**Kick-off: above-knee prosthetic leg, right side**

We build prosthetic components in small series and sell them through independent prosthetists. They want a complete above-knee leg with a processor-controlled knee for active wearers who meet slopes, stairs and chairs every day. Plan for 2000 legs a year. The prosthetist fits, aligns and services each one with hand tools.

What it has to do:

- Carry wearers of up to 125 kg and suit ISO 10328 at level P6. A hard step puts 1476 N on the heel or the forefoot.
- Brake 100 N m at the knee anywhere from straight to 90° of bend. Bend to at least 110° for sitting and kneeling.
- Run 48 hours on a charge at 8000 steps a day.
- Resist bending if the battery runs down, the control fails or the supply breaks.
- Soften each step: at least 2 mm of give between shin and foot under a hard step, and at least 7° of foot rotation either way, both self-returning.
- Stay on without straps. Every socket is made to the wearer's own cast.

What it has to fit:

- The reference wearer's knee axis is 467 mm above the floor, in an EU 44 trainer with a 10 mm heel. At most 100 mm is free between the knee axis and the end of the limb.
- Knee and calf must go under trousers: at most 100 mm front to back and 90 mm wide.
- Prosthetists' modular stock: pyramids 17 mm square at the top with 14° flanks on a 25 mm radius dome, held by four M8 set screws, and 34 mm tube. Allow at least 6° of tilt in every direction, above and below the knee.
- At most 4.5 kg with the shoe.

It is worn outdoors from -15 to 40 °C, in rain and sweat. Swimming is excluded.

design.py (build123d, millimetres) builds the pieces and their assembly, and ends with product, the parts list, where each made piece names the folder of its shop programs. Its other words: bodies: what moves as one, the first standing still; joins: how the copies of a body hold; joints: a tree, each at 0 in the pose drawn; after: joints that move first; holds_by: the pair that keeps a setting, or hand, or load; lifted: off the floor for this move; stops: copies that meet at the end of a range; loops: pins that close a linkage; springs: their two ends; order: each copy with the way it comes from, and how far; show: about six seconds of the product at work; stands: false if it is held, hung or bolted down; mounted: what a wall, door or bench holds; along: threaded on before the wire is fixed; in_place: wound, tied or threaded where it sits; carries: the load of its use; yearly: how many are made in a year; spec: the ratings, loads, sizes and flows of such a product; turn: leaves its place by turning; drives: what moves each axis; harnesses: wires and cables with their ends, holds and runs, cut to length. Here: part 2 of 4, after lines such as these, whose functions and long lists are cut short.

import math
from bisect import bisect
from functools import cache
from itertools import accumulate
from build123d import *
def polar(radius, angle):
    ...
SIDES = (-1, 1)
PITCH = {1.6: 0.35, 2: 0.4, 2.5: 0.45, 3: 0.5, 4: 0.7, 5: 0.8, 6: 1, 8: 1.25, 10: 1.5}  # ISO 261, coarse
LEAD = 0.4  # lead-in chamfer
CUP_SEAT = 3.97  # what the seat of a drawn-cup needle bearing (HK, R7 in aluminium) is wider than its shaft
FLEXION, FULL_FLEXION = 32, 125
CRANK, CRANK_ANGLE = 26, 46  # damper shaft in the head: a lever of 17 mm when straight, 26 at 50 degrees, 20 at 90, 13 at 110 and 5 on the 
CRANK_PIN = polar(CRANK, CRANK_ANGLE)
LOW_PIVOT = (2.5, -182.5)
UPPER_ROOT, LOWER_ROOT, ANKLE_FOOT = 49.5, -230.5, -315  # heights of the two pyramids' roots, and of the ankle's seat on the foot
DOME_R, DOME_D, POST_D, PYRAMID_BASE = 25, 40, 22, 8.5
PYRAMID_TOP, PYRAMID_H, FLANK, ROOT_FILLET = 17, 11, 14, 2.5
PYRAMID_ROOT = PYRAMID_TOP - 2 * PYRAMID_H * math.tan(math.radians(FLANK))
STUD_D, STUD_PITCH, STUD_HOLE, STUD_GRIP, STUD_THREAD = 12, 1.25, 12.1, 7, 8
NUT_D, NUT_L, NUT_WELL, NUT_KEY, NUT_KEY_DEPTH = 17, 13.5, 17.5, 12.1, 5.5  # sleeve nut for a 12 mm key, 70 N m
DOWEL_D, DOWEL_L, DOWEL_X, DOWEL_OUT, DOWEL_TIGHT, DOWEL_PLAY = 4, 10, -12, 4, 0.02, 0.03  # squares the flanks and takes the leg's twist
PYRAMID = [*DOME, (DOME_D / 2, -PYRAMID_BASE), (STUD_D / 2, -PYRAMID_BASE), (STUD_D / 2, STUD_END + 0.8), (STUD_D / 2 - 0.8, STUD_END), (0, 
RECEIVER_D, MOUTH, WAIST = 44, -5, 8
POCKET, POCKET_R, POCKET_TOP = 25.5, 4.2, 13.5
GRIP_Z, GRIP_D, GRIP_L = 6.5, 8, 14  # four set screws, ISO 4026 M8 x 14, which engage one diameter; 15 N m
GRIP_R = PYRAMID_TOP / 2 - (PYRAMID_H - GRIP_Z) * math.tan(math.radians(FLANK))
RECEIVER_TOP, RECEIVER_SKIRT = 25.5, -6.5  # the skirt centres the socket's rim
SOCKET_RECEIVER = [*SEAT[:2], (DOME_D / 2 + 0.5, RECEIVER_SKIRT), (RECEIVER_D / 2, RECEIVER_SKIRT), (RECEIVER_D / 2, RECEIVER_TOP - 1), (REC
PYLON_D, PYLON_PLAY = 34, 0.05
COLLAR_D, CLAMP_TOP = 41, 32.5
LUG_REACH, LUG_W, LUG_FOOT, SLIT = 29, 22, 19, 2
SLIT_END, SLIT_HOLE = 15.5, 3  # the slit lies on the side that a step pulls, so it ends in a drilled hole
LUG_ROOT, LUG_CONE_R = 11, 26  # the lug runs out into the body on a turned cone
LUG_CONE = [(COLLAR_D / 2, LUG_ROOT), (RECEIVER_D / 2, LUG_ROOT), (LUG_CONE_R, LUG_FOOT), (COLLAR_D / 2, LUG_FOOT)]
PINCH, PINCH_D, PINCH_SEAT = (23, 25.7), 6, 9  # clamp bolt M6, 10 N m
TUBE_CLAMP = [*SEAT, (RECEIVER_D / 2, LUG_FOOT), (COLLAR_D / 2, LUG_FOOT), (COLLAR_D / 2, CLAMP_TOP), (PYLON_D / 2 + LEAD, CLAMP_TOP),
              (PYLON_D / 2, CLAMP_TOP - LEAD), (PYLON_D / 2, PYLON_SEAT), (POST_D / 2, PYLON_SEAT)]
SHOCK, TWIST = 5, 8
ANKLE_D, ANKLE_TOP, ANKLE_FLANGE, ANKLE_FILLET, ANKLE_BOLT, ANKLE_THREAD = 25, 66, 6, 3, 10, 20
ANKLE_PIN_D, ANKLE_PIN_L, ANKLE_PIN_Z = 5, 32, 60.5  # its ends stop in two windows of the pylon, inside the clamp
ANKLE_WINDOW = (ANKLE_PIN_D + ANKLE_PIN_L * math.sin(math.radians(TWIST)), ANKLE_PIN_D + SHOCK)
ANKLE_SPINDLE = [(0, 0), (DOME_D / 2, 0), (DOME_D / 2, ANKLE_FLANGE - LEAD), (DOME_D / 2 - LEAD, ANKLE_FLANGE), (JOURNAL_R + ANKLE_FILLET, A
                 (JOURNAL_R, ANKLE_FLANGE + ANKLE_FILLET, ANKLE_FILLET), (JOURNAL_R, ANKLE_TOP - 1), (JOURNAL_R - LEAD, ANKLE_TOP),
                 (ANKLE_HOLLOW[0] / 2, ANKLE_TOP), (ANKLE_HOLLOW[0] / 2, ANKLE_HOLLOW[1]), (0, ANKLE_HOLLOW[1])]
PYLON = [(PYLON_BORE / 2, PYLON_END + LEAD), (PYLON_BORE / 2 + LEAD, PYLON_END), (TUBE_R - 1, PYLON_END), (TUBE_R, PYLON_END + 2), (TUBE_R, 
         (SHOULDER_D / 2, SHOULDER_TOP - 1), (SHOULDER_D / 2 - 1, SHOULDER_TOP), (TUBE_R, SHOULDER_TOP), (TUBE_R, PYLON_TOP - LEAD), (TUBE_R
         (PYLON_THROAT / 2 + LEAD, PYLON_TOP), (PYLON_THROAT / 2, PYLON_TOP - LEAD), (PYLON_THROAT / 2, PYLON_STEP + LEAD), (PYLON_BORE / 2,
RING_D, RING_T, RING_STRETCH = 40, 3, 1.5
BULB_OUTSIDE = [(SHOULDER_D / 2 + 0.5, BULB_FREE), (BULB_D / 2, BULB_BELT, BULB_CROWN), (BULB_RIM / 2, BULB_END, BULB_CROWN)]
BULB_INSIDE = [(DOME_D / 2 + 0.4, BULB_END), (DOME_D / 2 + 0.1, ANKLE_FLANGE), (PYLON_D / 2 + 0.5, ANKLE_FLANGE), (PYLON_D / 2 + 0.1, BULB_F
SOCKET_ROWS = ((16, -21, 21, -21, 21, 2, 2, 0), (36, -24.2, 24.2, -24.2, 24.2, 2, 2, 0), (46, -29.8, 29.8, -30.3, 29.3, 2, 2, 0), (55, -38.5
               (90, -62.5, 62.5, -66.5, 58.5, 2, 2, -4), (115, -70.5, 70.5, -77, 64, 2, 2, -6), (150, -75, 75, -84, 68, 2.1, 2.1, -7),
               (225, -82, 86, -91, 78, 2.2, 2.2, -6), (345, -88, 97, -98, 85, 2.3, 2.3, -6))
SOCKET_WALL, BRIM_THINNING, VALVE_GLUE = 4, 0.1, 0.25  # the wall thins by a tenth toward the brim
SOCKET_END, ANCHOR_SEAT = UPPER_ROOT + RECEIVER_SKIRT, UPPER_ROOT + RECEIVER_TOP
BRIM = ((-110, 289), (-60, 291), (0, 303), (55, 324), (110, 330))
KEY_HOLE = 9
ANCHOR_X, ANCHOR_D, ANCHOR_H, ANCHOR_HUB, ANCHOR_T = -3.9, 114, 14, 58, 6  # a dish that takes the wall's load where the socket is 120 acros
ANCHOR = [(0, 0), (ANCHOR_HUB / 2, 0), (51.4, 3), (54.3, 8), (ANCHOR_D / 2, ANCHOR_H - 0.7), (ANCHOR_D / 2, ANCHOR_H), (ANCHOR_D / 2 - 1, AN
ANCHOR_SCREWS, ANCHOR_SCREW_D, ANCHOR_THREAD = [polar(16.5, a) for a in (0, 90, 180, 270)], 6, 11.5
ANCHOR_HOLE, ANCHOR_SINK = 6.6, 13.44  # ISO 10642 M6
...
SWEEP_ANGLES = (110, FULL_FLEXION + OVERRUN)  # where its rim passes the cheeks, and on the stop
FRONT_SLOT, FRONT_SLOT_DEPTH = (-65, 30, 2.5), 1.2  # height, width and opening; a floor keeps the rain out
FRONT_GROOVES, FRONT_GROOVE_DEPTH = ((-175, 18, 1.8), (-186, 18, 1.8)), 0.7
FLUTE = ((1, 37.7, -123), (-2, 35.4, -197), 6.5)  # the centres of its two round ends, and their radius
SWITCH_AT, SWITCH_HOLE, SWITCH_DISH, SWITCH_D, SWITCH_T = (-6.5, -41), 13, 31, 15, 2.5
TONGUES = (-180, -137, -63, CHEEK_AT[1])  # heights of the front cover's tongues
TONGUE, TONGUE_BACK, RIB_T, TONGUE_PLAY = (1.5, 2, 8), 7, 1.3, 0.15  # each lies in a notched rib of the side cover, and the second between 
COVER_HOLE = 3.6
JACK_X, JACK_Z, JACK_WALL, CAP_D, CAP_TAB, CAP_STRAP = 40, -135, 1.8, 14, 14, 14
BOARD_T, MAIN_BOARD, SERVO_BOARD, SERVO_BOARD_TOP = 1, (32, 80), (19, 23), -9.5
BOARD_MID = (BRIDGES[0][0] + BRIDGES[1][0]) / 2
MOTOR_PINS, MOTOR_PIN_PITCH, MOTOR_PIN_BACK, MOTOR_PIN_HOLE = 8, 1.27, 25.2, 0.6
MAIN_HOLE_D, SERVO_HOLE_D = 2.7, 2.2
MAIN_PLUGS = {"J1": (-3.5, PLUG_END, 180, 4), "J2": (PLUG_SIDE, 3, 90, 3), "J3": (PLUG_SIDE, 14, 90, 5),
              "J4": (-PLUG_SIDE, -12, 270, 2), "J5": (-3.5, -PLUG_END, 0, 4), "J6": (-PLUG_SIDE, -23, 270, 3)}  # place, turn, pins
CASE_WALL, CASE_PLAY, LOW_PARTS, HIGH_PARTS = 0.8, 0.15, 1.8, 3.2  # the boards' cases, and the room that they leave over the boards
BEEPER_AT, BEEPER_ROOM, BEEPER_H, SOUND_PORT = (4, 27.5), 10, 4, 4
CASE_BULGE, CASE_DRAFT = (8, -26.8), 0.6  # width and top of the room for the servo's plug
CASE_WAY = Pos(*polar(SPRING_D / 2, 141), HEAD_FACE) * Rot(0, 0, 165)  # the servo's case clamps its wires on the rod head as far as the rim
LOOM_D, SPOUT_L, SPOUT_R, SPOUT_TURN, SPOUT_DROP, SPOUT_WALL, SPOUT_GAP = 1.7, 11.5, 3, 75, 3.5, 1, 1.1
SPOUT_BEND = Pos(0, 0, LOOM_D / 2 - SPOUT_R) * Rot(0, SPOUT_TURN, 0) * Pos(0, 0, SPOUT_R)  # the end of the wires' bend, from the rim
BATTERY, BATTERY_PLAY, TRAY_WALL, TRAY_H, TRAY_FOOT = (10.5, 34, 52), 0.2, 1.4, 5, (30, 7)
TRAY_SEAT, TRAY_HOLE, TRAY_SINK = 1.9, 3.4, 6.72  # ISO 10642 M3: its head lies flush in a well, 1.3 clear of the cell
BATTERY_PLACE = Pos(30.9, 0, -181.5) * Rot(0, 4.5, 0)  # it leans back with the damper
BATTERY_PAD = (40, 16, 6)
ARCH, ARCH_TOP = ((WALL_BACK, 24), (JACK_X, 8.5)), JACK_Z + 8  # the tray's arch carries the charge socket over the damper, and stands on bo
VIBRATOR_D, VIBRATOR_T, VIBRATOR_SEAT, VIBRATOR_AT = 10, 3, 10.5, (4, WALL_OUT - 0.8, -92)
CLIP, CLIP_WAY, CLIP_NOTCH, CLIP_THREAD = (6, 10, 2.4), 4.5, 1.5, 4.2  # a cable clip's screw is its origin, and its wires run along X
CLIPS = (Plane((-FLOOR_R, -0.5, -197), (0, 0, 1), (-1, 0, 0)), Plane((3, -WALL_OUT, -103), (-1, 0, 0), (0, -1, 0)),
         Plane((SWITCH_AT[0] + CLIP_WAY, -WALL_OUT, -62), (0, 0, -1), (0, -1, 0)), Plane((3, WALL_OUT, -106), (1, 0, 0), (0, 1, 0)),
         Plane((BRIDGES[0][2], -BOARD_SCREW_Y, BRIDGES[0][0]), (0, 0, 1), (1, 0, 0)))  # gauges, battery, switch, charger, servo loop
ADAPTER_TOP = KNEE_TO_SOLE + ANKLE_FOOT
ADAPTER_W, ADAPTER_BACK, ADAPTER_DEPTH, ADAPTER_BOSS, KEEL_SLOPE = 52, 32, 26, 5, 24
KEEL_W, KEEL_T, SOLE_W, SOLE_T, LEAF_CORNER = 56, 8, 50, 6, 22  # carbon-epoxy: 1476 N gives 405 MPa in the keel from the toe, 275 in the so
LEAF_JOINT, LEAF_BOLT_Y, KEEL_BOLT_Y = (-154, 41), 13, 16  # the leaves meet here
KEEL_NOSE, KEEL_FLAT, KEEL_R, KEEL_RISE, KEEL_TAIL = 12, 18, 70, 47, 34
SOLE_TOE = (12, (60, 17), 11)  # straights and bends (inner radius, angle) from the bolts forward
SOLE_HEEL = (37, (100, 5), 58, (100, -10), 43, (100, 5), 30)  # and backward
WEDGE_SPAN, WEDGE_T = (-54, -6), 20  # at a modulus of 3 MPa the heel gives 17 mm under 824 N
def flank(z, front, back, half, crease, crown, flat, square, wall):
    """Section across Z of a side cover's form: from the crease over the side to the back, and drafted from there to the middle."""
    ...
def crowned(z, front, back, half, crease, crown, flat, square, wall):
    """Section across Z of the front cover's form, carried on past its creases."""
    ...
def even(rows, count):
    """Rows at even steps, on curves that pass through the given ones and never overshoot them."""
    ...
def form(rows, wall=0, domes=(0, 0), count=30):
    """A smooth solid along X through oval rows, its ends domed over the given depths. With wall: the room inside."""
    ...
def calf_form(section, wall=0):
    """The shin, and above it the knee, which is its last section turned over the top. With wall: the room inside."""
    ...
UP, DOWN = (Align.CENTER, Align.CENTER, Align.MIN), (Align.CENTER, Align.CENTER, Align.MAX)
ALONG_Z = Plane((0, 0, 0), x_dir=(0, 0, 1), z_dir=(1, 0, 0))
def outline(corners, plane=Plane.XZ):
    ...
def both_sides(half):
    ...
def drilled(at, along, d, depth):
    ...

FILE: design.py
def tapped(at, along, d, depth):
    """A blind thread, its core hole three pitches deeper."""
    drilled(at, along, d, depth)
    drilled(at, along, d - PITCH[d], depth + 3 * PITCH[d])


def grip_axes():
    """Tip and outward direction of a receiver's four set screws."""
    run, drop = polar(1, -FLANK)
    return [(Vector(*polar(GRIP_R, a), GRIP_Z), Vector(*polar(run, a), drop)) for a in (0, 90, 180, 270)]


def receiver_features():
    with BuildSketch(Plane.XY.offset(MOUTH)) as pocket:
        RectangleRounded(POCKET, POCKET, POCKET_R)
    extrude(pocket.sketch, POCKET_TOP - MOUTH, mode=Mode.SUBTRACT)
    for tip, out in grip_axes():
        drilled(tip, out, GRIP_D, 2 * GRIP_L)


def pyramid_seat(top, hole=STUD_HOLE):
    """Holes for a stud or bolt and a dowel, and the well of its nut or head."""
    drilled((0, 0, top), (0, 0, -1), hole, STUD_GRIP)
    drilled((0, 0, top - STUD_GRIP), (0, 0, -1), NUT_WELL, 2 * HEAD_R)
    drilled((DOWEL_X, 0, top), (0, 0, -1), DOWEL_D - DOWEL_TIGHT, DOWEL_L - DOWEL_OUT + 1)


def turned(corners):
    with BuildPart() as piece:
        revolve(outline(corners), Axis.Z)
    return piece.part


def ring_outline(bore, d, length, edge=0):
    outside = [(d / 2 - edge, length), (d / 2, length - edge), (d / 2, edge), (d / 2 - edge, 0)] if edge else [(d / 2, length), (d / 2, 0)]
    return [(bore / 2, 0), (bore / 2, length), *outside]


def coil(spring):
    return turned(ring_outline(spring["outer"] - 2 * spring["wire"], spring["outer"], spring["fitted_length"]))


# ---------------------------------------------------------------- socket
@cache
def valve_plane():
    ray = Axis((0, 0, VALVE_HEIGHT), (*polar(1, VALVE_AZIMUTH), 0))
    point, normal = min((ALONG_Z * form(SOCKET_ROWS)).find_intersection_points(ray), key=lambda hit: hit[0].Y)
    return Plane(point + normal * 0.5, z_dir=normal)


def socket_form(wall=0):
    """The socket's outside with its valve pad; with its wall, the cast of the limb."""
    top = VALVE_RING_D / 2 - 0.5 + (SOCKET_WALL - wall) * math.tan(math.radians(VALVE_PAD_SLOPE / 2))
    with BuildPart() as pad:
        Cone(top + VALVE_PAD_DEPTH / math.tan(math.radians(VALVE_PAD_SLOPE)), top, VALVE_PAD_DEPTH, align=DOWN)
        if not wall:
            fillet(pad.edges().sort_by(Axis.Z)[-1], SOCKET_WALL)
    brim = tuple(size + way * wall * BRIM_THINNING for size, way in zip(SOCKET_ROWS[-1], (0, -1, 1, -1, 1, 0, 0, 0)))
    with BuildPart() as cast:
        add(ALONG_Z * form((*SOCKET_ROWS[:-1], brim), wall))
        add(valve_plane().offset(-wall) * pad.part)
    return cast.part


def make_socket():
    with BuildPart() as socket:
        add(socket_form())
        with BuildSketch(Plane.YZ):
            with BuildLine():
                Spline(*BRIM)
                Polyline(BRIM[0], (BRIM[0][0], SOCKET_END), (BRIM[-1][0], SOCKET_END), BRIM[-1])
            make_face()
        extrude(amount=120, both=True, mode=Mode.INTERSECT)
        add(socket_form(SOCKET_WALL), mode=Mode.SUBTRACT)
        with Locations(valve_plane()):
            Cylinder(VALVE_HOLE / 2, 3 * VALVE_DEPTH, mode=Mode.SUBTRACT)
        for tip, out in grip_axes():
            drilled(tip + Vector(0, 0, UPPER_ROOT), out, KEY_HOLE, 3 * GRIP_L)
    return socket.part


def make_anchor():  # its cone is bonded, and its rim faired, with methacrylate; the screws' heads are sealed, so that it keeps the suction in
    with BuildPart() as anchor:
        revolve(outline(ANCHOR), Axis.Z)
        with Locations(*((x - ANCHOR_X, y, ANCHOR_T) for x, y in ANCHOR_SCREWS)):
            CounterSinkHole(ANCHOR_HOLE / 2, ANCHOR_SINK / 2, ANCHOR_T, 90)
    return anchor.part


def make_end_pad():
    return turned(ring_outline(0, PAD_D, PAD_T))


def make_socket_receiver():
    with BuildPart() as receiver:
        revolve(outline(SOCKET_RECEIVER), Axis.Z)
        receiver_features()
        for x, y in ANCHOR_SCREWS:
            tapped((x, y, RECEIVER_TOP), (0, 0, -1), ANCHOR_SCREW_D, ANCHOR_THREAD)
    return receiver.part


def make_valve_seat():
    return turned(VALVE_SEAT)


def make_valve_insert():
    with BuildPart() as insert:
        revolve(outline(VALVE_INSERT), Axis.Z)
        for side in SIDES:  # vents that pass the pressed button
            drilled((side * VENT_R, 0, VALVE_TOP), (0, 0, -1), VENT_D, VENT_DEPTH)
        drilled((DUCKBILL_R, 0, -VALVE_DEPTH), (0, 0, 1), DUCKBILL_D - DUCKBILL_TIGHT, DUCKBILL_WAY)
        with PolarLocations((VALVE_HEAD_D + FINGER_FLUTE_D) / 2 - FINGER_FLUTE_DEPTH, FINGER_FLUTES):
            Cylinder(FINGER_FLUTE_D / 2, VALVE_TOP, align=UP, mode=Mode.SUBTRACT)
    return insert.part


def make_valve_button():
    return turned(VALVE_BUTTON)


VALVE_POPPET = ring_outline(STEM_D, POPPET_D, POPPET_T, LEAD)


def make_valve_poppet():
    return turned(VALVE_POPPET)


def make_valve_spring():
    return coil(VALVE_SPRING)


# ---------------------------------------------------------------- adapters and pylon
def with_flanks(corners):
    with BuildSketch() as flank:
        Polygon((PYRAMID_ROOT / 2, 0), (POST_D, 0), (POST_D, PYRAMID_H), (PYRAMID_TOP / 2, PYRAMID_H), align=None)
        fillet(flank.vertices().sort_by(Axis.X)[0], ROOT_FILLET)
    with BuildPart() as pyramid:
        revolve(outline(corners), Axis.Z)
        for turn in (0, 90, 180, 270):
            extrude(Plane.XZ.rotated((0, 0, turn)) * flank.sketch, POST_D, both=True, mode=Mode.SUBTRACT)
    return pyramid.part


def make_pyramid():
    with BuildPart() as pyramid:
        add(with_flanks(PYRAMID))
        drilled((DOWEL_X, 0, -PYRAMID_BASE), (0, 0, 1), DOWEL_D + DOWEL_PLAY, DOWEL_OUT + 1)
    return pyramid.part


PYRAMID_NUT = ring_outline(STUD_D, NUT_D, NUT_L, LEAD)


def make_pyramid_nut():
    with BuildPart() as nut:
        revolve(outline(PYRAMID_NUT), Axis.Z)
        with BuildSketch(Plane.XY.offset(NUT_L)):
            RegularPolygon(NUT_KEY / 2, 6, major_radius=False)
        extrude(amount=-NUT_KEY_DEPTH, mode=Mode.SUBTRACT)
    return nut.part


def lug_plan(d):
    with BuildSketch(Plane.XY.offset(LUG_FOOT)) as lug:
        Circle(d / 2)
        Rectangle(LUG_REACH, LUG_W, align=(Align.MIN, Align.CENTER))
        fillet(lug.vertices().filter_by_position(Axis.X, 1, LUG_REACH - 1), CUTTER_R + 2)
        fillet(lug.vertices().group_by(Axis.X)[-1], 1.5)
        Circle(PYLON_D / 2 + 1, mode=Mode.SUBTRACT)
    return lug.sketch


def make_tube_clamp():
    with BuildPart() as clamp:
        revolve(outline(LUG_CONE), Axis.Z)
        extrude(lug_plan(RECEIVER_D), LUG_ROOT - LUG_FOOT, mode=Mode.INTERSECT)
        revolve(outline(TUBE_CLAMP), Axis.Z)
        extrude(lug_plan(COLLAR_D), CLAMP_TOP - LUG_FOOT)
        receiver_features()
        with Locations((0, 0, SLIT_END)):
            Box(2 * LUG_REACH, SLIT, CLAMP_TOP, align=(Align.MIN, Align.CENTER, Align.MIN), mode=Mode.SUBTRACT)
        drilled((0, 0, SLIT_END), (1, 0, 0), SLIT_HOLE, LUG_REACH)
        drilled((PINCH[0], 0, PINCH[1]), (0, -1, 0), PINCH_D, LUG_W)
        drilled((PINCH[0], 0, PINCH[1]), (0, 1, 0), PINCH_D + 0.5, LUG_W)
        drilled((PINCH[0], PINCH_SEAT, PINCH[1]), (0, 1, 0), PINCH_D + 4.5, LUG_W)
    return clamp.part


def make_pylon():
    with BuildPart() as pylon:
        revolve(outline(PYLON), Axis.Z)
        with BuildSketch(Plane.XZ):
            with Locations((0, ANKLE_PIN_Z + SHOCK / 2)):
                RectangleRounded(*ANKLE_WINDOW, ANKLE_PIN_D / 2 - 0.1)
        extrude(amount=PYLON_D, both=True, mode=Mode.SUBTRACT)
    return pylon.part


def make_pylon_ring():
    return turned(ring_outline(PYLON_D - RING_STRETCH, RING_D, RING_T))


def make_ankle_spindle():
    with BuildPart() as spindle:
        revolve(outline(ANKLE_SPINDLE), Axis.Z)
        tapped((0, 0, 0), (0, 0, 1), ANKLE_BOLT, ANKLE_THREAD)
        drilled((DOWEL_X, 0, 0), (0, 0, 1), DOWEL_D + DOWEL_PLAY, DOWEL_OUT + 1)
        drilled((0, -ANKLE_D, ANKLE_PIN_Z), (0, 1, 0), ANKLE_PIN_D - DOWEL_TIGHT, 2 * ANKLE_D)
    return spindle.part


def make_ankle_cushion():
    return turned([*BULB_OUTSIDE, *BULB_INSIDE])


# ---------------------------------------------------------------- knee head and frame
FLEXED = Plane(Rot(0, -FULL_FLEXION, 0))  # the frame's axes as the head sees them at full flexion
MAIN_LOCK = Plane(Pos(0, MAIN_LOCK_Y, 0) * Rot(0, 90 - MAIN_LOCK_AT, 0))
KEY_PIN = (Pos(CRANK_PIN[0], KEY_PIN_END, CRANK_PIN[1]) * Rot(0, -KEY_PIN_AT, 0) * Pos(KEY_PIN_R, 0, 0)).position


def head_side(fork):
    """Side view of the head: cut away between its two stop faces but for the skirt, with or without the damper's fork."""
    with BuildSketch(Plane.XZ) as side:
        for turn, edge, way in ((0, SKIRT_END, Align.MAX), (FULL_FLEXION, STOP_FACE, Align.MIN)):
            with Locations(Rot(0, 0, turn) * Pos(edge, 0)):
                Rectangle(HEAD_R, 3 * HEAD_R, align=(way, Align.CENTER))
        add(outline([(0, 0), (0, -SKIRT_R), (-SKIRT_R, 0, SKIRT_R)], Plane.XY), mode=Mode.SUBTRACT)
        Circle(HUB_R)
        if fork:
            with Locations(Rot(0, 0, CRANK_ANGLE) * Pos(CRANK / 2, 0)):
                SlotCenterToCenter(CRANK, 2 * EYE_R)
            with BuildLine():
                sweep_line = CenterArc((0, 0), CRANK, CRANK_ANGLE, 70)
            SlotArc(sweep_line, 2 * EYE_R)
            lip = Pos(CRANK_PIN) * Rot(0, 0, CRANK_ANGLE - 20)
            Polygon((0, 0), *(tuple((lip * Pos(EYE_R, run)).position)[:2] for run in (0, 2 * EYE_R)), align=None)
        Circle(HEAD_R, mode=Mode.INTERSECT)
        with Locations((0, HEAD_FLAT)):
            Rectangle(2 * HEAD_R, HEAD_R, align=(Align.CENTER, Align.MIN), mode=Mode.SUBTRACT)
        fillet([v for v in side.vertices() if abs(math.hypot(v.X, v.Y) - HUB_R) < 0.01 and abs(v.Y) > 0.01], CUTTER_R + 2)
        fillet([v for v in side.vertices() if abs(v.Y) < 0.01 and -HEAD_R + 1 < v.X < 0], CUTTER_R)
    return side.sketch


def make_knee_head():
    with BuildPart() as head:
        extrude(head_side(False), HEAD_W / 2, both=True)
        extrude(head_side(True), FORK_W / 2, both=True)
        with Locations((0, 0, HEAD_FLAT)):
            Cylinder(DOME_D / 2, HEAD_TOP - HEAD_FLAT, align=UP)
        with BuildSketch(Plane(FLEXED.x_dir * FORK_FLOOR, x_dir=-FLEXED.z_dir, z_dir=-FLEXED.x_dir)):
            with Locations((-FORK_DEPTH, 0)):
                RectangleRounded(2 * HEAD_R, FORK_GAP, CUTTER_R + 2, align=(Align.MIN, Align.CENTER))
        extrude(amount=HEAD_R + FORK_FLOOR, mode=Mode.SUBTRACT)
        with BuildSketch(Plane.XZ):
            Circle(MAIN_D / 2)
            with Locations(CRANK_PIN):
                Circle(CRANK_D / 2)
            with Locations(HEAD_WINDOW):
                Circle(HEAD_WINDOW_D / 2)
        extrude(amount=HEAD_W, both=True, mode=Mode.SUBTRACT)
        pyramid_seat(HEAD_TOP)
        drilled(MAIN_LOCK.origin, MAIN_LOCK.z_dir, MAIN_LOCK_D, HEAD_R / 2)
        drilled(MAIN_LOCK.offset(HEAD_R / 2).origin, MAIN_LOCK.z_dir, MAIN_LOCK_D + 0.5, HEAD_R)
        drilled(KEY_PIN, (0, 1, 0), KEY_PIN_D - DOWEL_TIGHT, HEAD_W)
        for side in SIDES:
            drilled((CRANK_PIN[0], side * CRANK_LOCK_Y, CRANK_PIN[1]), (1, 0, 0), CRANK_LOCK_D, 2 * EYE_R)
    return head.part


MAIN_SHAFT = ring_outline(0, MAIN_D - 0.01 - 2 * PLATING, MAIN_L, 2 * LEAD)
DAMPER_SHAFT = ring_outline(0, CRANK_D - 0.02 - 2 * PLATING, FORK_W, LEAD)

MAIN_DIMPLES, CRANK_DIMPLES = [MAIN_L / 2 + MAIN_LOCK_Y], [FORK_W / 2 + s * CRANK_LOCK_Y for s in SIDES]
THRUST_WASHER = ring_outline(MAIN_D + 0.2, 20, EAR_IN - HEAD_W / 2 - 0.05)
PIVOT_SIDE = FOOT_IN - CUP_HALF - 0.1
PIVOT_WASHER = [(PIN_D / 2 + 0.1, 0), (PIN_D / 2 + 0.1, LEAD), *ring_outline(PIN_D + 2 * PIN_FILLET, PIN_THREAD, PIVOT_SIDE)[1:]]  # its chamfer clears the pin's fillet
EYE_SIDE = (FORK_GAP - YOKE_T) / 2 - 0.1
EYE_SPACER = ring_outline(CRANK_D + 0.1, MAGNET_D, EYE_SIDE)
MAGNET_KEEPER = [(CRANK_D / 2 + 0.02, 0), (CRANK_D / 2 + 0.02, EYE_SIDE), (MAGNET_BORE / 2 - 0.04, EYE_SIDE), (MAGNET_BORE / 2 - 0.04, KEEPER_FLANGE), (KEEPER_LUG, KEEPER_FLANGE), (KEEPER_LUG, 0)]


def dimpled(corners, d, screw_d, heights):
    with BuildPart() as shaft:
        revolve(outline(corners), Axis.Z)
        for z in heights:
            drilled((d / 2 - DIMPLE, 0, z), (1, 0, 0), screw_d + DIMPLE_PLAY, d)
    return shaft.part


def make_main_shaft():
    with BuildPart() as shaft:
        add(dimpled(MAIN_SHAFT, MAIN_D, MAIN_LOCK_D, MAIN_DIMPLES))
        with Locations(Rot(0, 0, MAIN_LOCK_AT) * Pos(MAIN_FLAT, 0, MAIN_L / 2)):
            Box(MAIN_D, MAIN_D, MAIN_FLAT_L, align=(Align.MIN, Align.CENTER, Align.CENTER), mode=Mode.SUBTRACT)
    return shaft.part


def make_damper_shaft():
    return dimpled(DAMPER_SHAFT, CRANK_D, CRANK_LOCK_D, CRANK_DIMPLES)


def make_magnet_keeper():  # centres the magnet, and takes the eye's side thrust past it; its forked lug straddles the dowel
    with BuildPart() as keeper:
        revolve(outline(MAGNET_KEEPER), Axis.Z)
        with BuildSketch() as plan:
            Circle(MAGNET_D / 2)
            Rectangle(MAGNET_D, KEEPER_LUG_W, align=(Align.MIN, Align.CENTER))
            fillet(plan.vertices().filter_by_position(Axis.X, 1, MAGNET_D / 2), 1.2)
            with Locations((KEY_PIN_R + KEY_PIN_D - 0.2, 0)):
                SlotCenterToCenter(2 * KEY_PIN_D, KEY_PIN_D + 0.06, mode=Mode.SUBTRACT)
        extrude(amount=EYE_SIDE, mode=Mode.INTERSECT)
    return keeper.part


def make_thrust_washer():
    return turned(THRUST_WASHER)


def make_pivot_washer():
    return turned(PIVOT_WASHER)


def make_eye_spacer():
    return turned(EYE_SPACER)


def make_bumper():
    with BuildPart() as bumper:
        with BuildSketch():
            RectangleRounded(BUMPER_L, BUMPER_W, 1)
        extrude(amount=BUMPER_T)
    return bumper.part


def make_extension_bumper():
    with BuildPart() as bumper:
        Box(*BUFFER)
    return bumper.part


def stop_block(low, high):
    return outline([(EAR_IN, high + CUTTER_R), (EAR_IN - CUTTER_R, high, CUTTER_R), (STOP_INNER, high), (STOP_INNER, low), (EAR_IN - CUTTER_R, low),
                    (EAR_IN, low - CUTTER_R, CUTTER_R), (EAR_IN + 1, low - CUTTER_R), (EAR_IN + 1, high + CUTTER_R)], Plane.YZ)


def cross_bar():
    """Front view of the bar between the frame's ears."""
    low, high = BAR_SPAN
    with BuildSketch(Plane.YZ.offset(BAR_BACK)) as bar:
        with Locations((0, (low + high) / 2)):
            Rectangle(2 * EAR_IN, high - low + 2 * CUTTER_R)
        with Locations((0, low - EAR_R / 2), (0, high + EAR_R / 2)):
            RectangleRounded(2 * EAR_IN, EAR_R, CUTTER_R, mode=Mode.SUBTRACT)
    return bar.sketch


def make_frame():
    with BuildPart() as frame:
        extrude(outline(both_sides(FRAME_FRONT), Plane.YZ), HEAD_R, both=True)
        with BuildSketch(Plane.YZ) as gap:
            add(outline(both_sides(FRAME_GAP), Plane.XY))
            fillet(gap.vertices().group_by(Axis.Y)[0], CUTTER_R)
        extrude(amount=HEAD_R, both=True, mode=Mode.SUBTRACT)
        extrude(cross_bar(), -BAR_R)
        for low, high, front, back in ((BAR_SPAN[0], STOP_SPAN[1], BAR_BACK, 0), (*STOP_SPAN, -STOP_HALF, STOP_HALF), (STOP_SPAN[0], LAND_TOP, 0, LAND_FACE)):
            mirror(extrude(Pos(front, 0, 0) * stop_block(low, high), back - front, dir=(1, 0, 0)), Plane.XZ)
        extrude(outline(FRAME_SIDE), BOSS_OUT, both=True, mode=Mode.INTERSECT)
        for side in SIDES:
            with BuildSketch(Plane.XZ.offset(side * EAR_OUT)):
                Circle(BOSS_R)
            extrude(amount=side * (BOSS_OUT - EAR_OUT))
        corner = extrude(outline(FLOOR_CORNER, Plane.XY.offset(FRAME_END)), FLOOR_TOP + FOOT_BLEND - FRAME_END, dir=(0, 0, 1), mode=Mode.SUBTRACT)
        mirror(corner, Plane.XZ, mode=Mode.SUBTRACT)
        for z, half, back in BRIDGES:
            with Locations((BRIDGE_FRONT, 0, z)):
                Box(back - BRIDGE_FRONT, 2 * half, BRIDGE_H, align=(Align.MIN, Align.CENTER, Align.CENTER))
                with GridLocations(0, half + WALL_IN, 1, 2):
                    Box(-EAR_R - BRIDGE_FRONT, half - WALL_IN, BRIDGE_H, align=(Align.MIN, Align.CENTER, Align.CENTER))
        for side in SIDES:
            with BuildSketch(Plane.XZ.offset(side * BAY_FLOOR)):  # pockets that lighten the walls
                with Locations(BAY_AT):
                    RectangleRounded(*BAY_SIZE, FOOT_BLEND)
            extrude(amount=side * WALL_OUT, mode=Mode.SUBTRACT)
            drilled((0, 0, 0), (0, side, 0), MAIN_D + CUP_SEAT, BOSS_OUT)  # seat of a needle bearing HK1214-2RS
            drilled((LOW_PIVOT[0], 0, LOW_PIVOT[1]), (0, side, 0), PIN_THREAD, EAR_OUT)
        with BuildSketch(Plane.XY.offset(BUFFER_SEAT)):
            with Locations((BUFFER_X, 0)):
                RectangleRounded(*BUFFER_POCKET, CUTTER_R)
        extrude(amount=BUFFER[2], mode=Mode.SUBTRACT)
        drilled((0, 0, FRAME_END), (0, 0, 1), CELL_PILOT, PILOT_DEPTH)
        drilled((0, 0, FRAME_END), (0, 0, 1), FLOOR_HOLE, FLOOR_TOP - FRAME_END)
        for x, y in CELL_SCREWS:
            drilled((x, y, FRAME_END), (0, 0, 1), CELL_SCREW_D + 0.3, FLOOR_TOP - FRAME_END)
        for hole in (*FRAME_TAPS, *((clip.origin, -clip.z_dir, 2.5, CLIP_THREAD) for clip in CLIPS[:-1])):
            tapped(*hole)
        drilled(VIBRATOR_AT, (0, 1, 0), VIBRATOR_SEAT, VIBRATOR_T)
        for hole in BRIDGE_TAPS:
            drilled(*hole)
    return frame.part


def make_load_cell():
    with BuildPart() as cell:
        add(with_flanks(LOAD_CELL))
        for x, y in CELL_SCREWS:
            drilled((x, y, LOWER_ROOT - FRAME_END), (0, 0, 1), CELL_SCREW_D, FRAME_END - GAUGE_SPAN[1])
        drilled((0, -BASE_D / 2, LOWER_ROOT - DRAIN_Z), (0, 1, 0), DRAIN_D, DRAIN_L)
    return cell.part


def make_pivot_pin():
    with BuildPart() as pin:
        revolve(outline(PIVOT_PIN), Axis.Z)
        with BuildSketch(Plane.XY.offset(PIN_HEAD_T)):
            RegularPolygon(PIN_KEY / 2, 6, major_radius=False)
        extrude(amount=-PIN_KEY_DEPTH, mode=Mode.SUBTRACT)
        drilled((0, 0, PIN_HEAD_T), (0, 0, -1), PIN_KEY - 0.1, PIN_KEY_DEPTH + 1)
    return pin.part


# ---------------------------------------------------------------- damper
def make_rod_eye():  # its two legs house the valve motor
    with BuildPart() as eye:
        with BuildSketch(Plane.XZ) as side:
            Circle(EYE_R)
            Rectangle(2 * EYE_R, -YOKE_END, align=(Align.CENTER, Align.MAX))
            with Locations((0, YOKE_END)):
                Rectangle(2 * YOKE_TOE, YOKE_FOOT, align=(Align.CENTER, Align.MIN))
                RectangleRounded(2 * YOKE_GAP, 2 * (YOKE_ROOF - YOKE_END), CUTTER_R, mode=Mode.SUBTRACT)
            fillet([v for v in side.vertices() if abs(v.Y - YOKE_END - YOKE_FOOT) < 0.01], 1.3)
            Circle((CRANK_D + BUSH_SEAT) / 2, mode=Mode.SUBTRACT)  # seat of a wrapped bush 10 x 12
        extrude(amount=YOKE_T / 2, both=True)
        for side in SIDES:
            drilled((side * YOKE_BOLT, 0, YOKE_END), (0, 0, 1), EYE_SCREW_HOLE, YOKE_FOOT)
            drilled((side * YOKE_BOLT, 0, EYE_SCREW_SEAT), (0, 0, 1), EYE_SCREW_WELL, YOKE_FOOT)
        for x, z in SERVO_SCREWS:
            tapped((x, YOKE_T / 2, z), (0, -1, 0), 2, SERVO_THREAD)
        drilled((0, 0, YOKE_END), (0, 0, 1), MOTOR_D + MOTOR_PLAY, MOTOR_L + MOTOR_PLAY)
    return eye.part


def make_motor_plate():
    with BuildPart() as plate:
        with BuildSketch():
            RectangleRounded(2 * YOKE_TOE, PLATE_W, 2)
            Circle(2.1, mode=Mode.SUBTRACT)  # the gearhead's pilot and two screws
            with GridLocations(0, 2 * MOTOR_SCREW, 1, 2):
                Circle(0.9, mode=Mode.SUBTRACT)
            with GridLocations(2 * YOKE_BOLT, 0, 2, 1):
                Circle(EYE_SCREW_HOLE / 2, mode=Mode.SUBTRACT)
        extrude(amount=PLATE_T)
    return plate.part


def make_rod_head():  # tightened on the rod's shoulder
    with BuildPart() as head:
        revolve(outline(ROD_HEAD), Axis.Z)
        Box(2 * SPRING_D, HEAD_FLATS, -3 * HEAD_END, mode=Mode.INTERSECT)
        for side in SIDES:
            drilled((side * YOKE_BOLT, 0, HEAD_FACE), (0, 0, -1), EYE_SCREW_D, HEAD_FACE - HEAD_END)
    return head.part


PORTS = [(z, angle + across) for z, angle in PORT_PAIRS for across in (0, 180)]  # opposed, so that the rotor bears no side load


def make_piston_rod():  # in one piece with the hollow piston
    with BuildPart() as rod:
        revolve(outline(PISTON_ROD), Axis.Z)
        drilled((*CARTRIDGES[0], STOP_PIN_END), (0, 0, 1), STOP_PIN_D - DOWEL_TIGHT, STOP_PIN_L + 1)
        with Locations((0, 0, PISTON_FLATS_Z)), GridLocations(PISTON_FLATS + BORE, 0, 2, 1):
            Box(BORE, BORE, PISTON_HALF, align=UP, mode=Mode.SUBTRACT)
        for x, y in (UPPER_RELIEF, *CARTRIDGES[1:]):
            drilled((x, y, 0), (0, 0, 1), CHECK_D - CHECK_TIGHT, PISTON_HALF)
        for z, angle in PORTS:
            drilled((0, 0, z), (*polar(1, angle), 0), PORT_D, BORE)
    return rod.part


def make_dummy_rod():  # centred in the rotor's bore; it holds the accumulator, which is open to the room in the piston
    with BuildPart() as rod:
        revolve(outline(DUMMY_ROD), Axis.Z)
        for x, y in CARTRIDGES:
            drilled((x, y, 0), (0, 0, 1), CHECK_D - CHECK_TIGHT, PISTON_HALF)
        with BuildSketch(Plane.XY.offset(DUMMY_END)):
            RegularPolygon(DUMMY_KEY / 2, 6, major_radius=False)
        extrude(amount=-DUMMY_KEY_DEPTH, mode=Mode.SUBTRACT)
    return rod.part


def notch_floor(depths):
    """Three points on the arc that is a metering notch's floor."""
    return [polar(ROTOR_D / 2 - depth, angle) for depth, angle in zip(depths, NOTCH_ANGLES)]


SLOT_SPARE = math.degrees((STOP_SLOT - STOP_PIN_D) / 2 / CHECK_R)
SLOT_ARC = (STOP_PIN_AT + SLOT_SPARE, VALVE_TRAVEL - 2 * SLOT_SPARE)


def make_valve_rotor():
    with BuildPart() as rotor:
        revolve(outline(VALVE_ROTOR), Axis.Z)
        with BuildSketch():  # two waists between the lobes
            with BuildLine():
                waist = ThreePointArc(polar(ROTOR_D / 2, LOBE_HALF), (0, ROTOR_WAIST / 2), polar(ROTOR_D / 2, 180 - LOBE_HALF))
            with Locations(waist.arc_center, -waist.arc_center):
                Circle(waist.radius)
        extrude(amount=CAVITY, both=True, mode=Mode.SUBTRACT)
        for z, width, depths in NOTCHES:
            with BuildSketch(*(Plane.XY.offset(z).rotated((0, 0, across)) for across in (0, 180))):
                with BuildLine():
                    floor = ThreePointArc(*notch_floor(depths))
                    Polyline(floor @ 0, polar(BORE, NOTCH_ANGLES[0]), polar(BORE, NOTCH_ANGLES[-1]), floor @ 1)
                make_face()
            extrude(amount=width / 2, both=True, mode=Mode.SUBTRACT)
        with BuildSketch(Plane.XY.offset(STOP_PIN_END - 0.2)):  # its ends stop on the pin, where the motor's count finds its zero
            with BuildLine():
                track = CenterArc((0, 0), CHECK_R, *SLOT_ARC)
            SlotArc(track, STOP_SLOT)
        extrude(amount=CAVITY, dir=(0, 0, 1), mode=Mode.SUBTRACT)
        drilled((0, 0, ROTOR_SCREW_Z), (0, 1, 0), 2, ROTOR_WAIST)
    return rotor.part


def make_valve_spindle():
    with BuildPart() as spindle:
        revolve(outline(VALVE_SPINDLE), Axis.Z)
        with Locations((0, D_FLAT, 0), (0, D_FLAT, FLAT_L - SPINDLE_L)):
            Box(SPINDLE_D, SPINDLE_D, FLAT_L, align=(Align.CENTER, Align.MIN, Align.MAX), mode=Mode.SUBTRACT)
        drilled((-SPINDLE_D, D_FLAT + FLAT_RUN_OUT, -FLAT_L), (1, 0, 0), 2 * FLAT_RUN_OUT, 2 * SPINDLE_D)
    return spindle.part


def d_bore():
    with BuildSketch() as bore:
        Circle(SPINDLE_D / 2 + 0.02)
        with Locations((0, D_FLAT + 0.02)):
            Rectangle(SPINDLE_D, SPINDLE_D, align=(Align.CENTER, Align.MIN), mode=Mode.SUBTRACT)
    return bore.sketch


COUPLING = ring_outline(0, COUPLING_D, COUPLING_L, 0.3)


def make_coupling():
    with BuildPart() as coupling:
        revolve(outline(COUPLING), Axis.Z)
        extrude(d_bore(), COUPLING_L, mode=Mode.SUBTRACT)
    return coupling.part


def make_accumulator_piston():
    with BuildPart() as piston:
        revolve(outline(ACCUMULATOR_PISTON), Axis.Z)
        tapped((0, 0, FLOAT_TAIL), (0, 0, -1), *FLOAT_TAP)
    return piston.part


def make_accumulator_spring():
    return coil(ACCUMULATOR_SPRING)


def make_cylinder():
    with BuildPart() as cylinder:
        revolve(outline(CYLINDER), Axis.Z)
        for start, d in ((0, FILL_D), (FILL_FACE - FILL_WELL[1], FILL_WELL[0]), (FILL_FACE, FILL_SPOT)):
            drilled((start, 0, FILL_Z), (1, 0, 0), d, SPRING_D)
    return cylinder.part


def make_cylinder_cap():
    return turned(CYLINDER_CAP)


def make_pivot_ring():
    with BuildPart() as ring:
        revolve(outline(PIVOT_RING), Axis.Z)
        for side in SIDES:
            with Locations((side * (CUP_BAR + CUP_D / 2), 0, CUP_FLOOR), (0, side * (CUP_HALF + CUP_D / 2), CUP_TOP)):
                Box(CUP_D, CUP_D, CUP_D, align=DOWN, mode=Mode.SUBTRACT)
        drilled((0, -CUP_D / 2, 0), (0, 1, 0), PIN_D + BUSH_SEAT, CUP_D)  # seats of two wrapped bushes 10 x 12
    return ring.part


SPRING_SEAT = ring_outline(SPRING_PILOT + 0.3, SPRING_D, SEAT_T)


def make_spring_seat():
    return turned(SPRING_SEAT)


def make_extension_spring():
    return coil(EXTENSION_SPRING)


# ---------------------------------------------------------------- covers
def calf_row(z):
    return min(even(CALF_ROWS, 500), key=lambda row: abs(row[0] - z))


def between_creases(grow):
    """The room that belongs to the front cover, drafted toward the front."""
    line = [(row[4], row[0]) for row in even(CALF_ROWS, 10)]
    line = [(line[0][0] - 2, 2 * line[0][1] - line[1][1]), *line, *((line[-1][0], k * CHEEK_R / 2) for k in (1, 2, 3))]
    with BuildPart() as room:
        for x, more in ((0, grow + 0.5), (-60, grow - 0.5)):
            with BuildSketch(Plane.YZ.offset(x)):
                with BuildLine():
                    inner, outer = (Spline(*((side * (y + more), z) for y, z in line), mode=Mode.PRIVATE) for side in SIDES)
                    add([inner, outer])
                    Line(outer @ 0, inner @ 0)
                    Line(outer @ 1, inner @ 1)
                make_face()
        loft(ruled=True)
    return room.part


def behind_cap(gap):
    return Pos(CAP_END + gap, -2 * CHEEK_OUT, CHEEK_R / 2) * Solid.make_box(CHEEK_R, 4 * CHEEK_OUT, CHEEK_R)


def base_opening():
    return Pos(0, 0, BASE_END) * Solid.make_cylinder(BASE_D / 2 + 0.5, CALF_END + COVER_WALL + 1 - BASE_END)


def tongue_places():
    """The middle of each tongue's root, on the outer side."""
    return [Vector(front + crown + TONGUE_BACK + TONGUE[0] / 2, crease, z) for z, (_, front, _, _, crease, crown, *_) in zip(TONGUES, map(calf_row, TONGUES))]


def drafted(plane, length, width, height, taper=DRAFT):
    """A rib or post that rises from a plane; without a width it is round."""
    with BuildPart() as post:
        with BuildSketch(plane):
            Rectangle(length, width) if width else Circle(length / 2)
        extrude(amount=height, taper=taper)
    return post.part


def sideways(x, y, z):
    return Plane((x, y, z), x_dir=(1, 0, 0), z_dir=(0, 1, 0))


def calf_end(pull, wall=0):
    return Plane(Vector(0, 0, CALF_END + wall) + Vector(pull) * BASE_D / 2, z_dir=Vector(0, 0, 1) - Vector(pull) * math.tan(math.radians(DRAFT)))


def flute(wall=0):
    top, foot, radius = Vector(FLUTE[0]), Vector(FLUTE[1]), FLUTE[2] + wall
    length = (top - foot).length
    along = (top - foot).normalized()
    return Plane(foot, x_dir=along.cross(Vector(1, 0, 0)), z_dir=along) * turned([(0, -radius), (radius, 0, -radius), (radius, length), (0, length + radius, -radius)])


@cache
def side_skin(switch):
    """The outside of a side cover, as a solid."""
    with BuildPart() as skin:
        add(calf_form(flank))
        split(bisect_by=calf_end((0, 1, 0)))
        chamfer([edge for edge in skin.faces().sort_by(Axis.Z)[0].edges() if edge.center().Y > 0.1], RIM_EDGE)
        split(bisect_by=sideways(0, SEAM / 2, 0))
        add(flute(), mode=Mode.SUBTRACT)
        for x, y, z in SIDE_SCREWS:
            add(drafted(sideways(x, y + COVER_WALL, z), 6.2, 0, CHEEK_IN, -DRAFT), mode=Mode.SUBTRACT)
        if switch:  # a dish leads a finger to it
            add(drafted(sideways(SWITCH_AT[0], SWITCH_DISH - 1, SWITCH_AT[1]), SWITCH_HOLE - 1, 0, CHEEK_IN, -15), mode=Mode.SUBTRACT)
    return skin.part

@cache
def side_room(switch):
    """The room under a side cover with its openings, less its bosses and ribs."""
    with BuildPart() as room:
        add(calf_form(flank, COVER_WALL))
        split(bisect_by=calf_end((0, 1, 0), COVER_WALL))
        add(flute(COVER_WALL), mode=Mode.SUBTRACT)
        for place in SIDE_SCREWS:
            add(drafted(sideways(*place), 9.5, 0, CHEEK_IN, -DRAFT), mode=Mode.SUBTRACT)
        if switch:
            add(drafted(sideways(SWITCH_AT[0], SWITCH_DISH, SWITCH_AT[1]), SWITCH_HOLE + 3, 0, CHEEK_IN, -15), mode=Mode.SUBTRACT)
        add(between_creases(SEAM / 2) - behind_cap(SEAM))
        with Locations((0, 0, HOLLOW_FOOT)):
            Box(4 * CHEEK_R, 2 * CHEEK_IN, 4 * CHEEK_R, align=UP)
        for angle in SWEEP_ANGLES:
            add(Rot(0, angle, 0) * Rot(0, 0, -90) * turned(SOCKET_SWEEP))
        add(base_opening())
        with BuildSketch(Plane.YZ.offset(WALL_BACK)):  # the charge cap lies in a slot under the hollow of the knee
            with Locations((0, JACK_Z + CAP_TAB)):
                SlotCenterToCenter(2 * CAP_TAB, CAP_D + 1, rotation=90)
            with Locations((0, JACK_Z)):
                SlotCenterToCenter(2 * CAP_STRAP, 5.5, rotation=90)
        extrude(amount=CHEEK_R)
        add([Solid.make_cylinder(COVER_HOLE / 2, 2 * COVER_WALL, sideways(*place).offset(-1)) for place in SIDE_SCREWS])
        add(drafted(sideways(LOW_PIVOT[0], FOOT_OUT, LOW_PIVOT[1]), PIN_HEAD + 1, 0, PIN_HEAD_T + 0.2))
        for k, (x, y, z) in enumerate(tongue_places()):
            for shift in (0, *(side * (TONGUE[2] / 2 + RIB_T / 2 + 2 * TONGUE_PLAY) for side in SIDES if k == 1)):
                add(drafted(sideways(x - TONGUE_BACK / 2, y + SEAM + 0.2, z + shift), 2 * TONGUE_BACK - 1.5, RIB_T, CHEEK_IN / 2, -DRAFT), mode=Mode.SUBTRACT)
            with Locations((x, y, z)):
                Box(TONGUE[0] + 2 * TONGUE_PLAY, 2 * (TONGUE[1] + SEAM), 2 * RIB_T)
    return room.part


def side_cover(switch):
    with BuildPart() as cover:
        add(side_skin(switch))
        add(side_room(switch), mode=Mode.SUBTRACT)
    return cover.part


def make_outer_cover():
    return side_cover(False)


def make_inner_cover():
    return side_cover(True).mirror(Plane.XZ)


@cache
def front_skin():
    with BuildPart() as skin:
        add(calf_form(crowned))
        split(bisect_by=calf_end((-1, 0, 0)))
        chamfer(skin.faces().sort_by(Axis.Z)[0].edges().sort_by(Axis.X)[0], RIM_EDGE)
        for grooves, depth in (([FRONT_SLOT], FRONT_SLOT_DEPTH), (FRONT_GROOVES, FRONT_GROOVE_DEPTH)):
            with BuildPart(mode=Mode.SUBTRACT):
                with BuildSketch(Plane.YZ.offset(-EAR_R)):
                    for z, width, opening in grooves:
                        with Locations((0, z)):
                            SlotOverall(width, opening)
                extrude(amount=-CHEEK_R)
                add(calf_form(crowned, depth), mode=Mode.SUBTRACT)
        add(between_creases(-SEAM / 2), mode=Mode.INTERSECT)
        for x, y, z in tongue_places():
            with Locations((x - TONGUE[0] / 2, 0, z)):
                Box(CHEEK_R, 2 * (y + TONGUE[1]), TONGUE[2], align=(Align.MIN, Align.CENTER, Align.CENTER))
        split(bisect_by=Plane.YZ.offset(BAR_BACK), keep=Keep.BOTTOM)
    return skin.part


@cache
def front_room():
    with BuildPart() as room:
        add(calf_form(crowned, COVER_WALL))
        split(bisect_by=calf_end((-1, 0, 0), COVER_WALL))
        add([base_opening(), behind_cap(0)])
        for x, y, z in tongue_places():  # the tongues stand on legs
            for side in SIDES:
                add(drafted(Plane((x + TONGUE[0] / 2, side * (y + 1), z), (0, 1, 0), (-1, 0, 0)), 2 * (RIB_T + 1), TONGUE[2] + 1, 2 * TONGUE_BACK, -DRAFT), mode=Mode.SUBTRACT)
    return room.part


def make_front_cover():
    with BuildPart() as cover:
        add(front_skin())
        add(front_room(), mode=Mode.SUBTRACT)
    return cover.part


# ---------------------------------------------------------------- boards
MAIN_HOLES = [(s * BOARD_SCREW_Y, z - BOARD_MID) for z, _, _ in BRIDGES for s in SIDES]
SERVO_HOLES = [(-x, z) for x, z in SERVO_SCREWS]
MOTOR_PADS = [((k - (MOTOR_PINS - 1) / 2) * MOTOR_PIN_PITCH, YOKE_END + MOTOR_PIN_BACK) for k in range(MOTOR_PINS)]


def make_main_board():
    with BuildPart() as board:
        with BuildSketch():
            Rectangle(*MAIN_BOARD)
            with Locations(*MAIN_HOLES):
                Circle(MAIN_HOLE_D / 2, mode=Mode.SUBTRACT)
        extrude(amount=BOARD_T)
    return board.part


def make_servo_board():
    with BuildPart() as board:
        with BuildSketch():
            with Locations((0, SERVO_BOARD_TOP)):
                Rectangle(*SERVO_BOARD, align=(Align.CENTER, Align.MAX))
            with Locations(*SERVO_HOLES):
                Circle(SERVO_HOLE_D / 2, mode=Mode.SUBTRACT)
            with Locations(*MOTOR_PADS):
                Circle(MOTOR_PIN_HOLE / 2, mode=Mode.SUBTRACT)
        extrude(amount=BOARD_T)
    return board.part


def lid_skin():
    with BuildPart() as skin:
        add(drafted(Plane.XY, *(size + 2 * (CASE_PLAY + CASE_WALL) for size in MAIN_BOARD), BOARD_T + HIGH_PARTS + CASE_WALL))
        fillet(skin.edges().group_by(Axis.Z)[1], CASE_WALL)
        with Locations((*BEEPER_AT, BOARD_T + BEEPER_H + CASE_WALL)):
            Box(*[BEEPER_ROOM + 2 * CASE_WALL] * 2, BEEPER_H, align=DOWN)
    return skin.part


def make_board_lid():  # bedded in sealant, which also closes the notches round the plugs
    with BuildPart() as lid:
        add(lid_skin())
        add(drafted(Plane.XY, *(size + 2 * CASE_PLAY for size in MAIN_BOARD), BOARD_T + HIGH_PARTS), mode=Mode.SUBTRACT)
        for x, y, turn, pins in MAIN_PLUGS.values():
            add(drafted(Plane(Pos(x, y) * Rot(0, 0, turn)), pins + 2.6, 10, BOARD_T + HIGH_PARTS, SHUT_OFF), mode=Mode.SUBTRACT)
        with Locations(BEEPER_AT):
            Box(BEEPER_ROOM, BEEPER_ROOM, BOARD_T + BEEPER_H, align=UP, mode=Mode.SUBTRACT)
            Hole(SOUND_PORT / 2)
    return lid.part


def servo_room(grow):
    """The room that the eye's legs, the motor, the servo board and its plug take."""
    rise = SERVO_BOARD_TOP + CASE_PLAY - HEAD_FACE
    spread = grow + rise * math.tan(math.radians(CASE_DRAFT))
    half, back, face = SERVO_BOARD[0] / 2 + CASE_PLAY + spread, YOKE_T / 2 + CASE_PLAY + spread, YOKE_T / 2 + BOARD_T + spread
    with BuildPart() as room:
        add(drafted(Plane((0, (face + HIGH_PARTS - back) / 2, HEAD_FACE)), 2 * half, face + HIGH_PARTS + back, rise + grow, CASE_DRAFT))
        gable = [(CASE_BULGE[0] / 2 + grow / 2, CASE_BULGE[1] + grow), (CASE_BULGE[0] / 2 + CASE_BULGE[1] - HEAD_FACE + 1.5 * grow, HEAD_FACE)]
        extrude(outline(both_sides(gable)), SPRING_D, both=True, mode=Mode.INTERSECT)
        add(drafted(Plane((0, (face + LOW_PARTS - back) / 2, HEAD_FACE)), 2 * half, face + LOW_PARTS + back, rise + grow, CASE_DRAFT))
    return room.part


def loom_notch(place, length, d):
    with BuildSketch(Plane(place * Plane.YZ.location)) as notch:
        SlotOverall(2 * d, d, rotation=90)
    extrude(notch.sketch, length / 2, both=True, mode=Mode.SUBTRACT)


def spout(wall):
    """The wires' way over the rod head and down past its rim, open below."""
    top, end = LOOM_D + wall, (SPOUT_BEND * Pos(0, 0, LOOM_D / 2 + wall)).position
    toe = end.X + (end.Z + SPOUT_DROP) / math.tan(math.radians(SPOUT_TURN))
    with BuildPart() as hood:
        extrude(outline([(-SPOUT_L, -SPOUT_DROP), (-SPOUT_L, top), (0, top), (end.X, end.Z, SPOUT_R + LOOM_D / 2 + wall), (toe, -SPOUT_DROP)]), top, both=True)
        add(drafted(Plane.XY.offset(-SPOUT_DROP), 2 * (SPOUT_L - wall), LOOM_D + 2 * wall + 0.1, 2 * SPOUT_DROP, CASE_DRAFT), mode=Mode.INTERSECT)
    return CASE_WAY * hood.part


def under_case():
    """The room that the rod head takes behind the spout."""
    return drafted(Plane(CASE_WAY * Pos(SPOUT_GAP - SPRING_D / 2, 0, -SPOUT_DROP)), SPRING_D, 1.2 * SPRING_D, SPOUT_DROP, SHUT_OFF)


def case_skin():
    with BuildPart() as skin:
        add(spout(SPOUT_WALL))
        add(under_case(), mode=Mode.SUBTRACT)
        add(servo_room(CASE_WALL))
    return skin.part


def make_servo_case():  # slid down over the eye and bedded in sealant
    with BuildPart() as case:
        add(case_skin())
        add(servo_room(0), mode=Mode.SUBTRACT)
        Box(2 * (EYE_R + CASE_PLAY), YOKE_T + 2 * CASE_PLAY - 0.04, -HEAD_FACE, mode=Mode.SUBTRACT)
        for width, top in ((YOKE_T + 1.6, YOKE_END + YOKE_FOOT + 0.2), (PLATE_W + 0.5, YOKE_END)):
            add(drafted(Plane.XY.offset(HEAD_FACE), 2 * YOKE_TOE, width, top + CASE_PLAY - HEAD_FACE, SHUT_OFF), mode=Mode.SUBTRACT)
        add(spout(0), mode=Mode.SUBTRACT)
    return case.part


def rearward(x, z):
    return Plane((x, 0, z), x_dir=(0, 1, 0), z_dir=(1, 0, 0))


def tray_level(height):
    """A plane so far above the floor on which the cell lies."""
    return Plane(BATTERY_PLACE * rearward(height - BATTERY[0] / 2, 0).location)


TRAY_ROOM, TRAY_Z = (BATTERY[1] + 2 * BATTERY_PLAY, BATTERY[2] + 2 * BATTERY_PLAY), BATTERY_PLACE.position.Z + BATTERY_PLAY
ARCH_FOOT = TRAY_Z + TRAY_ROOM[1] / 2


def arch(wall, low, high):
    (x0, y0), (x1, y1) = ARCH
    with BuildPart() as span:
        add(drafted(rearward(x0, (low + high) / 2), 3 * y0, high - low, x1 - x0 - wall))
        section = [(x0, y0 - 1.25 * wall), (x0 + 1.5, y0 - 1.25 * wall), (x1, y1 - 1.25 * wall)]
        extrude(outline([*section, *((x, -y) for x, y in section[::-1])], Plane.XY), -CALF_END, both=True, mode=Mode.INTERSECT)
    return span.part


def tray_skin():
    with BuildPart() as skin:
        add(drafted(rearward(WALL_BACK, TRAY_Z), *(size + 2 * TRAY_WALL + 0.6 for size in TRAY_ROOM), JACK_X - WALL_BACK))
        split(bisect_by=tray_level(TRAY_H), keep=Keep.BOTTOM)
        add(arch(0, ARCH_FOOT - 0.5, ARCH_TOP))
        add(drafted(rearward(WALL_BACK, TRAY_Z), *TRAY_ROOM, JACK_X, -DRAFT).split(tray_level(0)), mode=Mode.SUBTRACT)
        seat = rearward(WALL_BACK + TRAY_SEAT, FLOOR_SCREW[2])
        add(drafted(seat, *TRAY_FOOT, TRAY_H, -DRAFT), mode=Mode.SUBTRACT)
        with Locations(seat):
            Cone(TRAY_HOLE / 2, TRAY_SINK / 2, (TRAY_SINK - TRAY_HOLE) / 2, align=DOWN, mode=Mode.SUBTRACT)
    return skin.part


def make_battery_tray():
    inside = ARCH_FOOT + TRAY_WALL + 0.4
    with BuildPart() as tray:
        add(tray_skin())
        with BuildPart(mode=Mode.SUBTRACT):
            add(drafted(rearward(WALL_BACK, inside + 1 - TRAY_ROOM[1]), 2 * WALL_OUT, 2 * TRAY_ROOM[1], JACK_X))
            split(bisect_by=tray_level(-TRAY_WALL), keep=Keep.BOTTOM)
            add(drafted(rearward(WALL_BACK, FLOOR_SCREW[2]), 2 * FOOT_OUT, TRAY_FOOT[1] + 2 * TRAY_WALL, TRAY_H, -DRAFT), mode=Mode.SUBTRACT)
        add(arch(JACK_WALL, inside, ARCH_TOP + 2), mode=Mode.SUBTRACT)
        drilled(FLOOR_SCREW, (1, 0, 0), TRAY_HOLE, TRAY_SEAT)
        for z, d in ((JACK_Z, 8.2), (JACK_Z - CAP_STRAP, 2.5)):  # the socket, and the stud of its cap
            drilled((JACK_X, 0, z), (-1, 0, 0), d, JACK_WALL)
    return tray.part


def make_battery_pad():  # the covers press it, and it the cell into its tray
    with BuildPart() as pad:
        with BuildSketch():
            RectangleRounded(*BATTERY_PAD[:2], CUTTER_R)
        extrude(amount=BATTERY_PAD[2])
    return pad.part


def clip_skin():
    with BuildPart() as skin:
        with BuildSketch():
            with Locations((0, (CLIP[1] - CLIP[0]) / 2)):
                RectangleRounded(*CLIP[:2], 1)
        extrude(amount=CLIP[2], taper=DRAFT)
    return skin.part


def make_cable_clip():
    with BuildPart() as clip:
        add(clip_skin())
        Hole(MAIN_HOLE_D / 2)
        loom_notch(Pos(0, CLIP_WAY, 0), CLIP[1], CLIP_NOTCH)
    return clip.part


# ---------------------------------------------------------------- foot
def trace(run, thickness, start, way=1):
    """Corners of a leaf's underside and top, from start along way; a positive bend turns up."""
    (x, z), heading, under, over = start, 0, [start], [(start[0], start[1] + thickness)]
    for step in run:
        if isinstance(step, tuple):
            radius, angle = step
            reach = radius + thickness if angle > 0 else -radius
            (c0, s0), (c1, s1) = polar(reach, heading), polar(reach, heading + angle)
            x, z, heading = x + way * (s1 - s0), z + c0 - c1, heading + angle
            arcs = (-way * reach,), (-way * (reach - thickness),)
        else:
            x, z, arcs = x + way * polar(step, heading)[0], z + polar(step, heading)[1], ((), ())
        rise, back = polar(thickness, heading)
        under.append((x, z, *arcs[0]))
        over.append((x - way * back, z + rise, *arcs[1]))
    return under, over


def backward(line):
    return [line[-1][:2], *((*a[:2], *(-r for r in b[2:])) for b, a in zip(line[::-1], line[-2::-1]))]


def keel_run():
    """The keel's straights and bends, from the leaves' joint to its bolts under the adapter."""
    bends = (KEEL_R, KEEL_RISE), (KEEL_R, KEEL_SLOPE - KEEL_RISE)
    x, z = trace((KEEL_FLAT, *bends), KEEL_T, LEAF_JOINT)[1][-1][:2]
    (a, b), (c, d), dz = polar(1, KEEL_RISE), polar(1, KEEL_SLOPE), ADAPTER_TOP - ADAPTER_DEPTH - z
    return KEEL_FLAT, bends[0], (-x * d - dz * c) / (a * d - b * c), bends[1], (dz * a + x * b) / (a * d - b * c)


KEEL_RUN = (*keel_run()[:-1], keel_run()[-1] + KEEL_TAIL)
KEEL_SEAT = Pos(0, 0, ADAPTER_TOP - ADAPTER_DEPTH) * Rot(0, -KEEL_SLOPE, 0)
SOLE_START = (LEAF_JOINT[0], LEAF_JOINT[1] - SOLE_T)


def leaf(forward, rearward, width, thickness, start):
    with BuildPart() as strip:
        tips = []
        for run, way in ((forward, -1), (rearward, 1)):
            under, over = trace(run, thickness, start, way)
            extrude(outline([*under, *backward(over)]), width / 2, both=True)
            tips.append((under[-1][0] + over[-1][0]) / 2)
        for tip, run in zip(tips, (forward, rearward)):
            fillet([e for e in strip.edges() if abs(e.center().X - tip) < 0.01 and abs(e.length - thickness) < 0.01], min(LEAF_CORNER, run[-1] - 1))
    return strip.part


def make_keel_leaf():
    with BuildPart() as keel:
        add(leaf((KEEL_NOSE,), KEEL_RUN, KEEL_W, KEEL_T, LEAF_JOINT))
        with Locations(Pos(LEAF_JOINT[0], 0, LEAF_JOINT[1])), GridLocations(0, 2 * LEAF_BOLT_Y, 1, 2):
            Hole(2.75, 2 * KEEL_T)
        with Locations(KEEL_SEAT), GridLocations(0, 2 * KEEL_BOLT_Y, 1, 2):
            Hole(4.25, 2 * KEEL_T)
    return keel.part


def make_sole_leaf():
    with BuildPart() as sole:
        add(leaf(SOLE_TOE, SOLE_HEEL, SOLE_W, SOLE_T, SOLE_START))
        with Locations(Pos(SOLE_START[0], 0, SOLE_START[1]) * Rot(180, 0, 0)), GridLocations(0, 2 * LEAF_BOLT_Y, 1, 2):
            CounterSinkHole(2.75, 5.6, 2 * SOLE_T, 90)  # ISO 10642 M5
    return sole.part


def make_heel_wedge():
    above, below = trace(KEEL_RUN, KEEL_T, LEAF_JOINT)[0], trace(SOLE_HEEL, SOLE_T, SOLE_START)[1]
    with BuildPart() as wedge:
        with BuildSketch():
            add(outline([above[2][:2], *above[3:], *backward([below[2][:2], *below[3:]])], Plane.XY))
            with Locations((sum(WEDGE_SPAN) / 2, 0)):
                Rectangle(WEDGE_SPAN[1] - WEDGE_SPAN[0], 2 * ADAPTER_TOP, mode=Mode.INTERSECT)
        extrude(amount=WEDGE_T, dir=(0, 0, 1))
    return wedge.part


ADAPTER_TAPS = [(tuple((KEEL_SEAT * Pos(0, s * KEEL_BOLT_Y, 0)).position), tuple(Plane(KEEL_SEAT).z_dir), 8, 16.5) for s in SIDES]
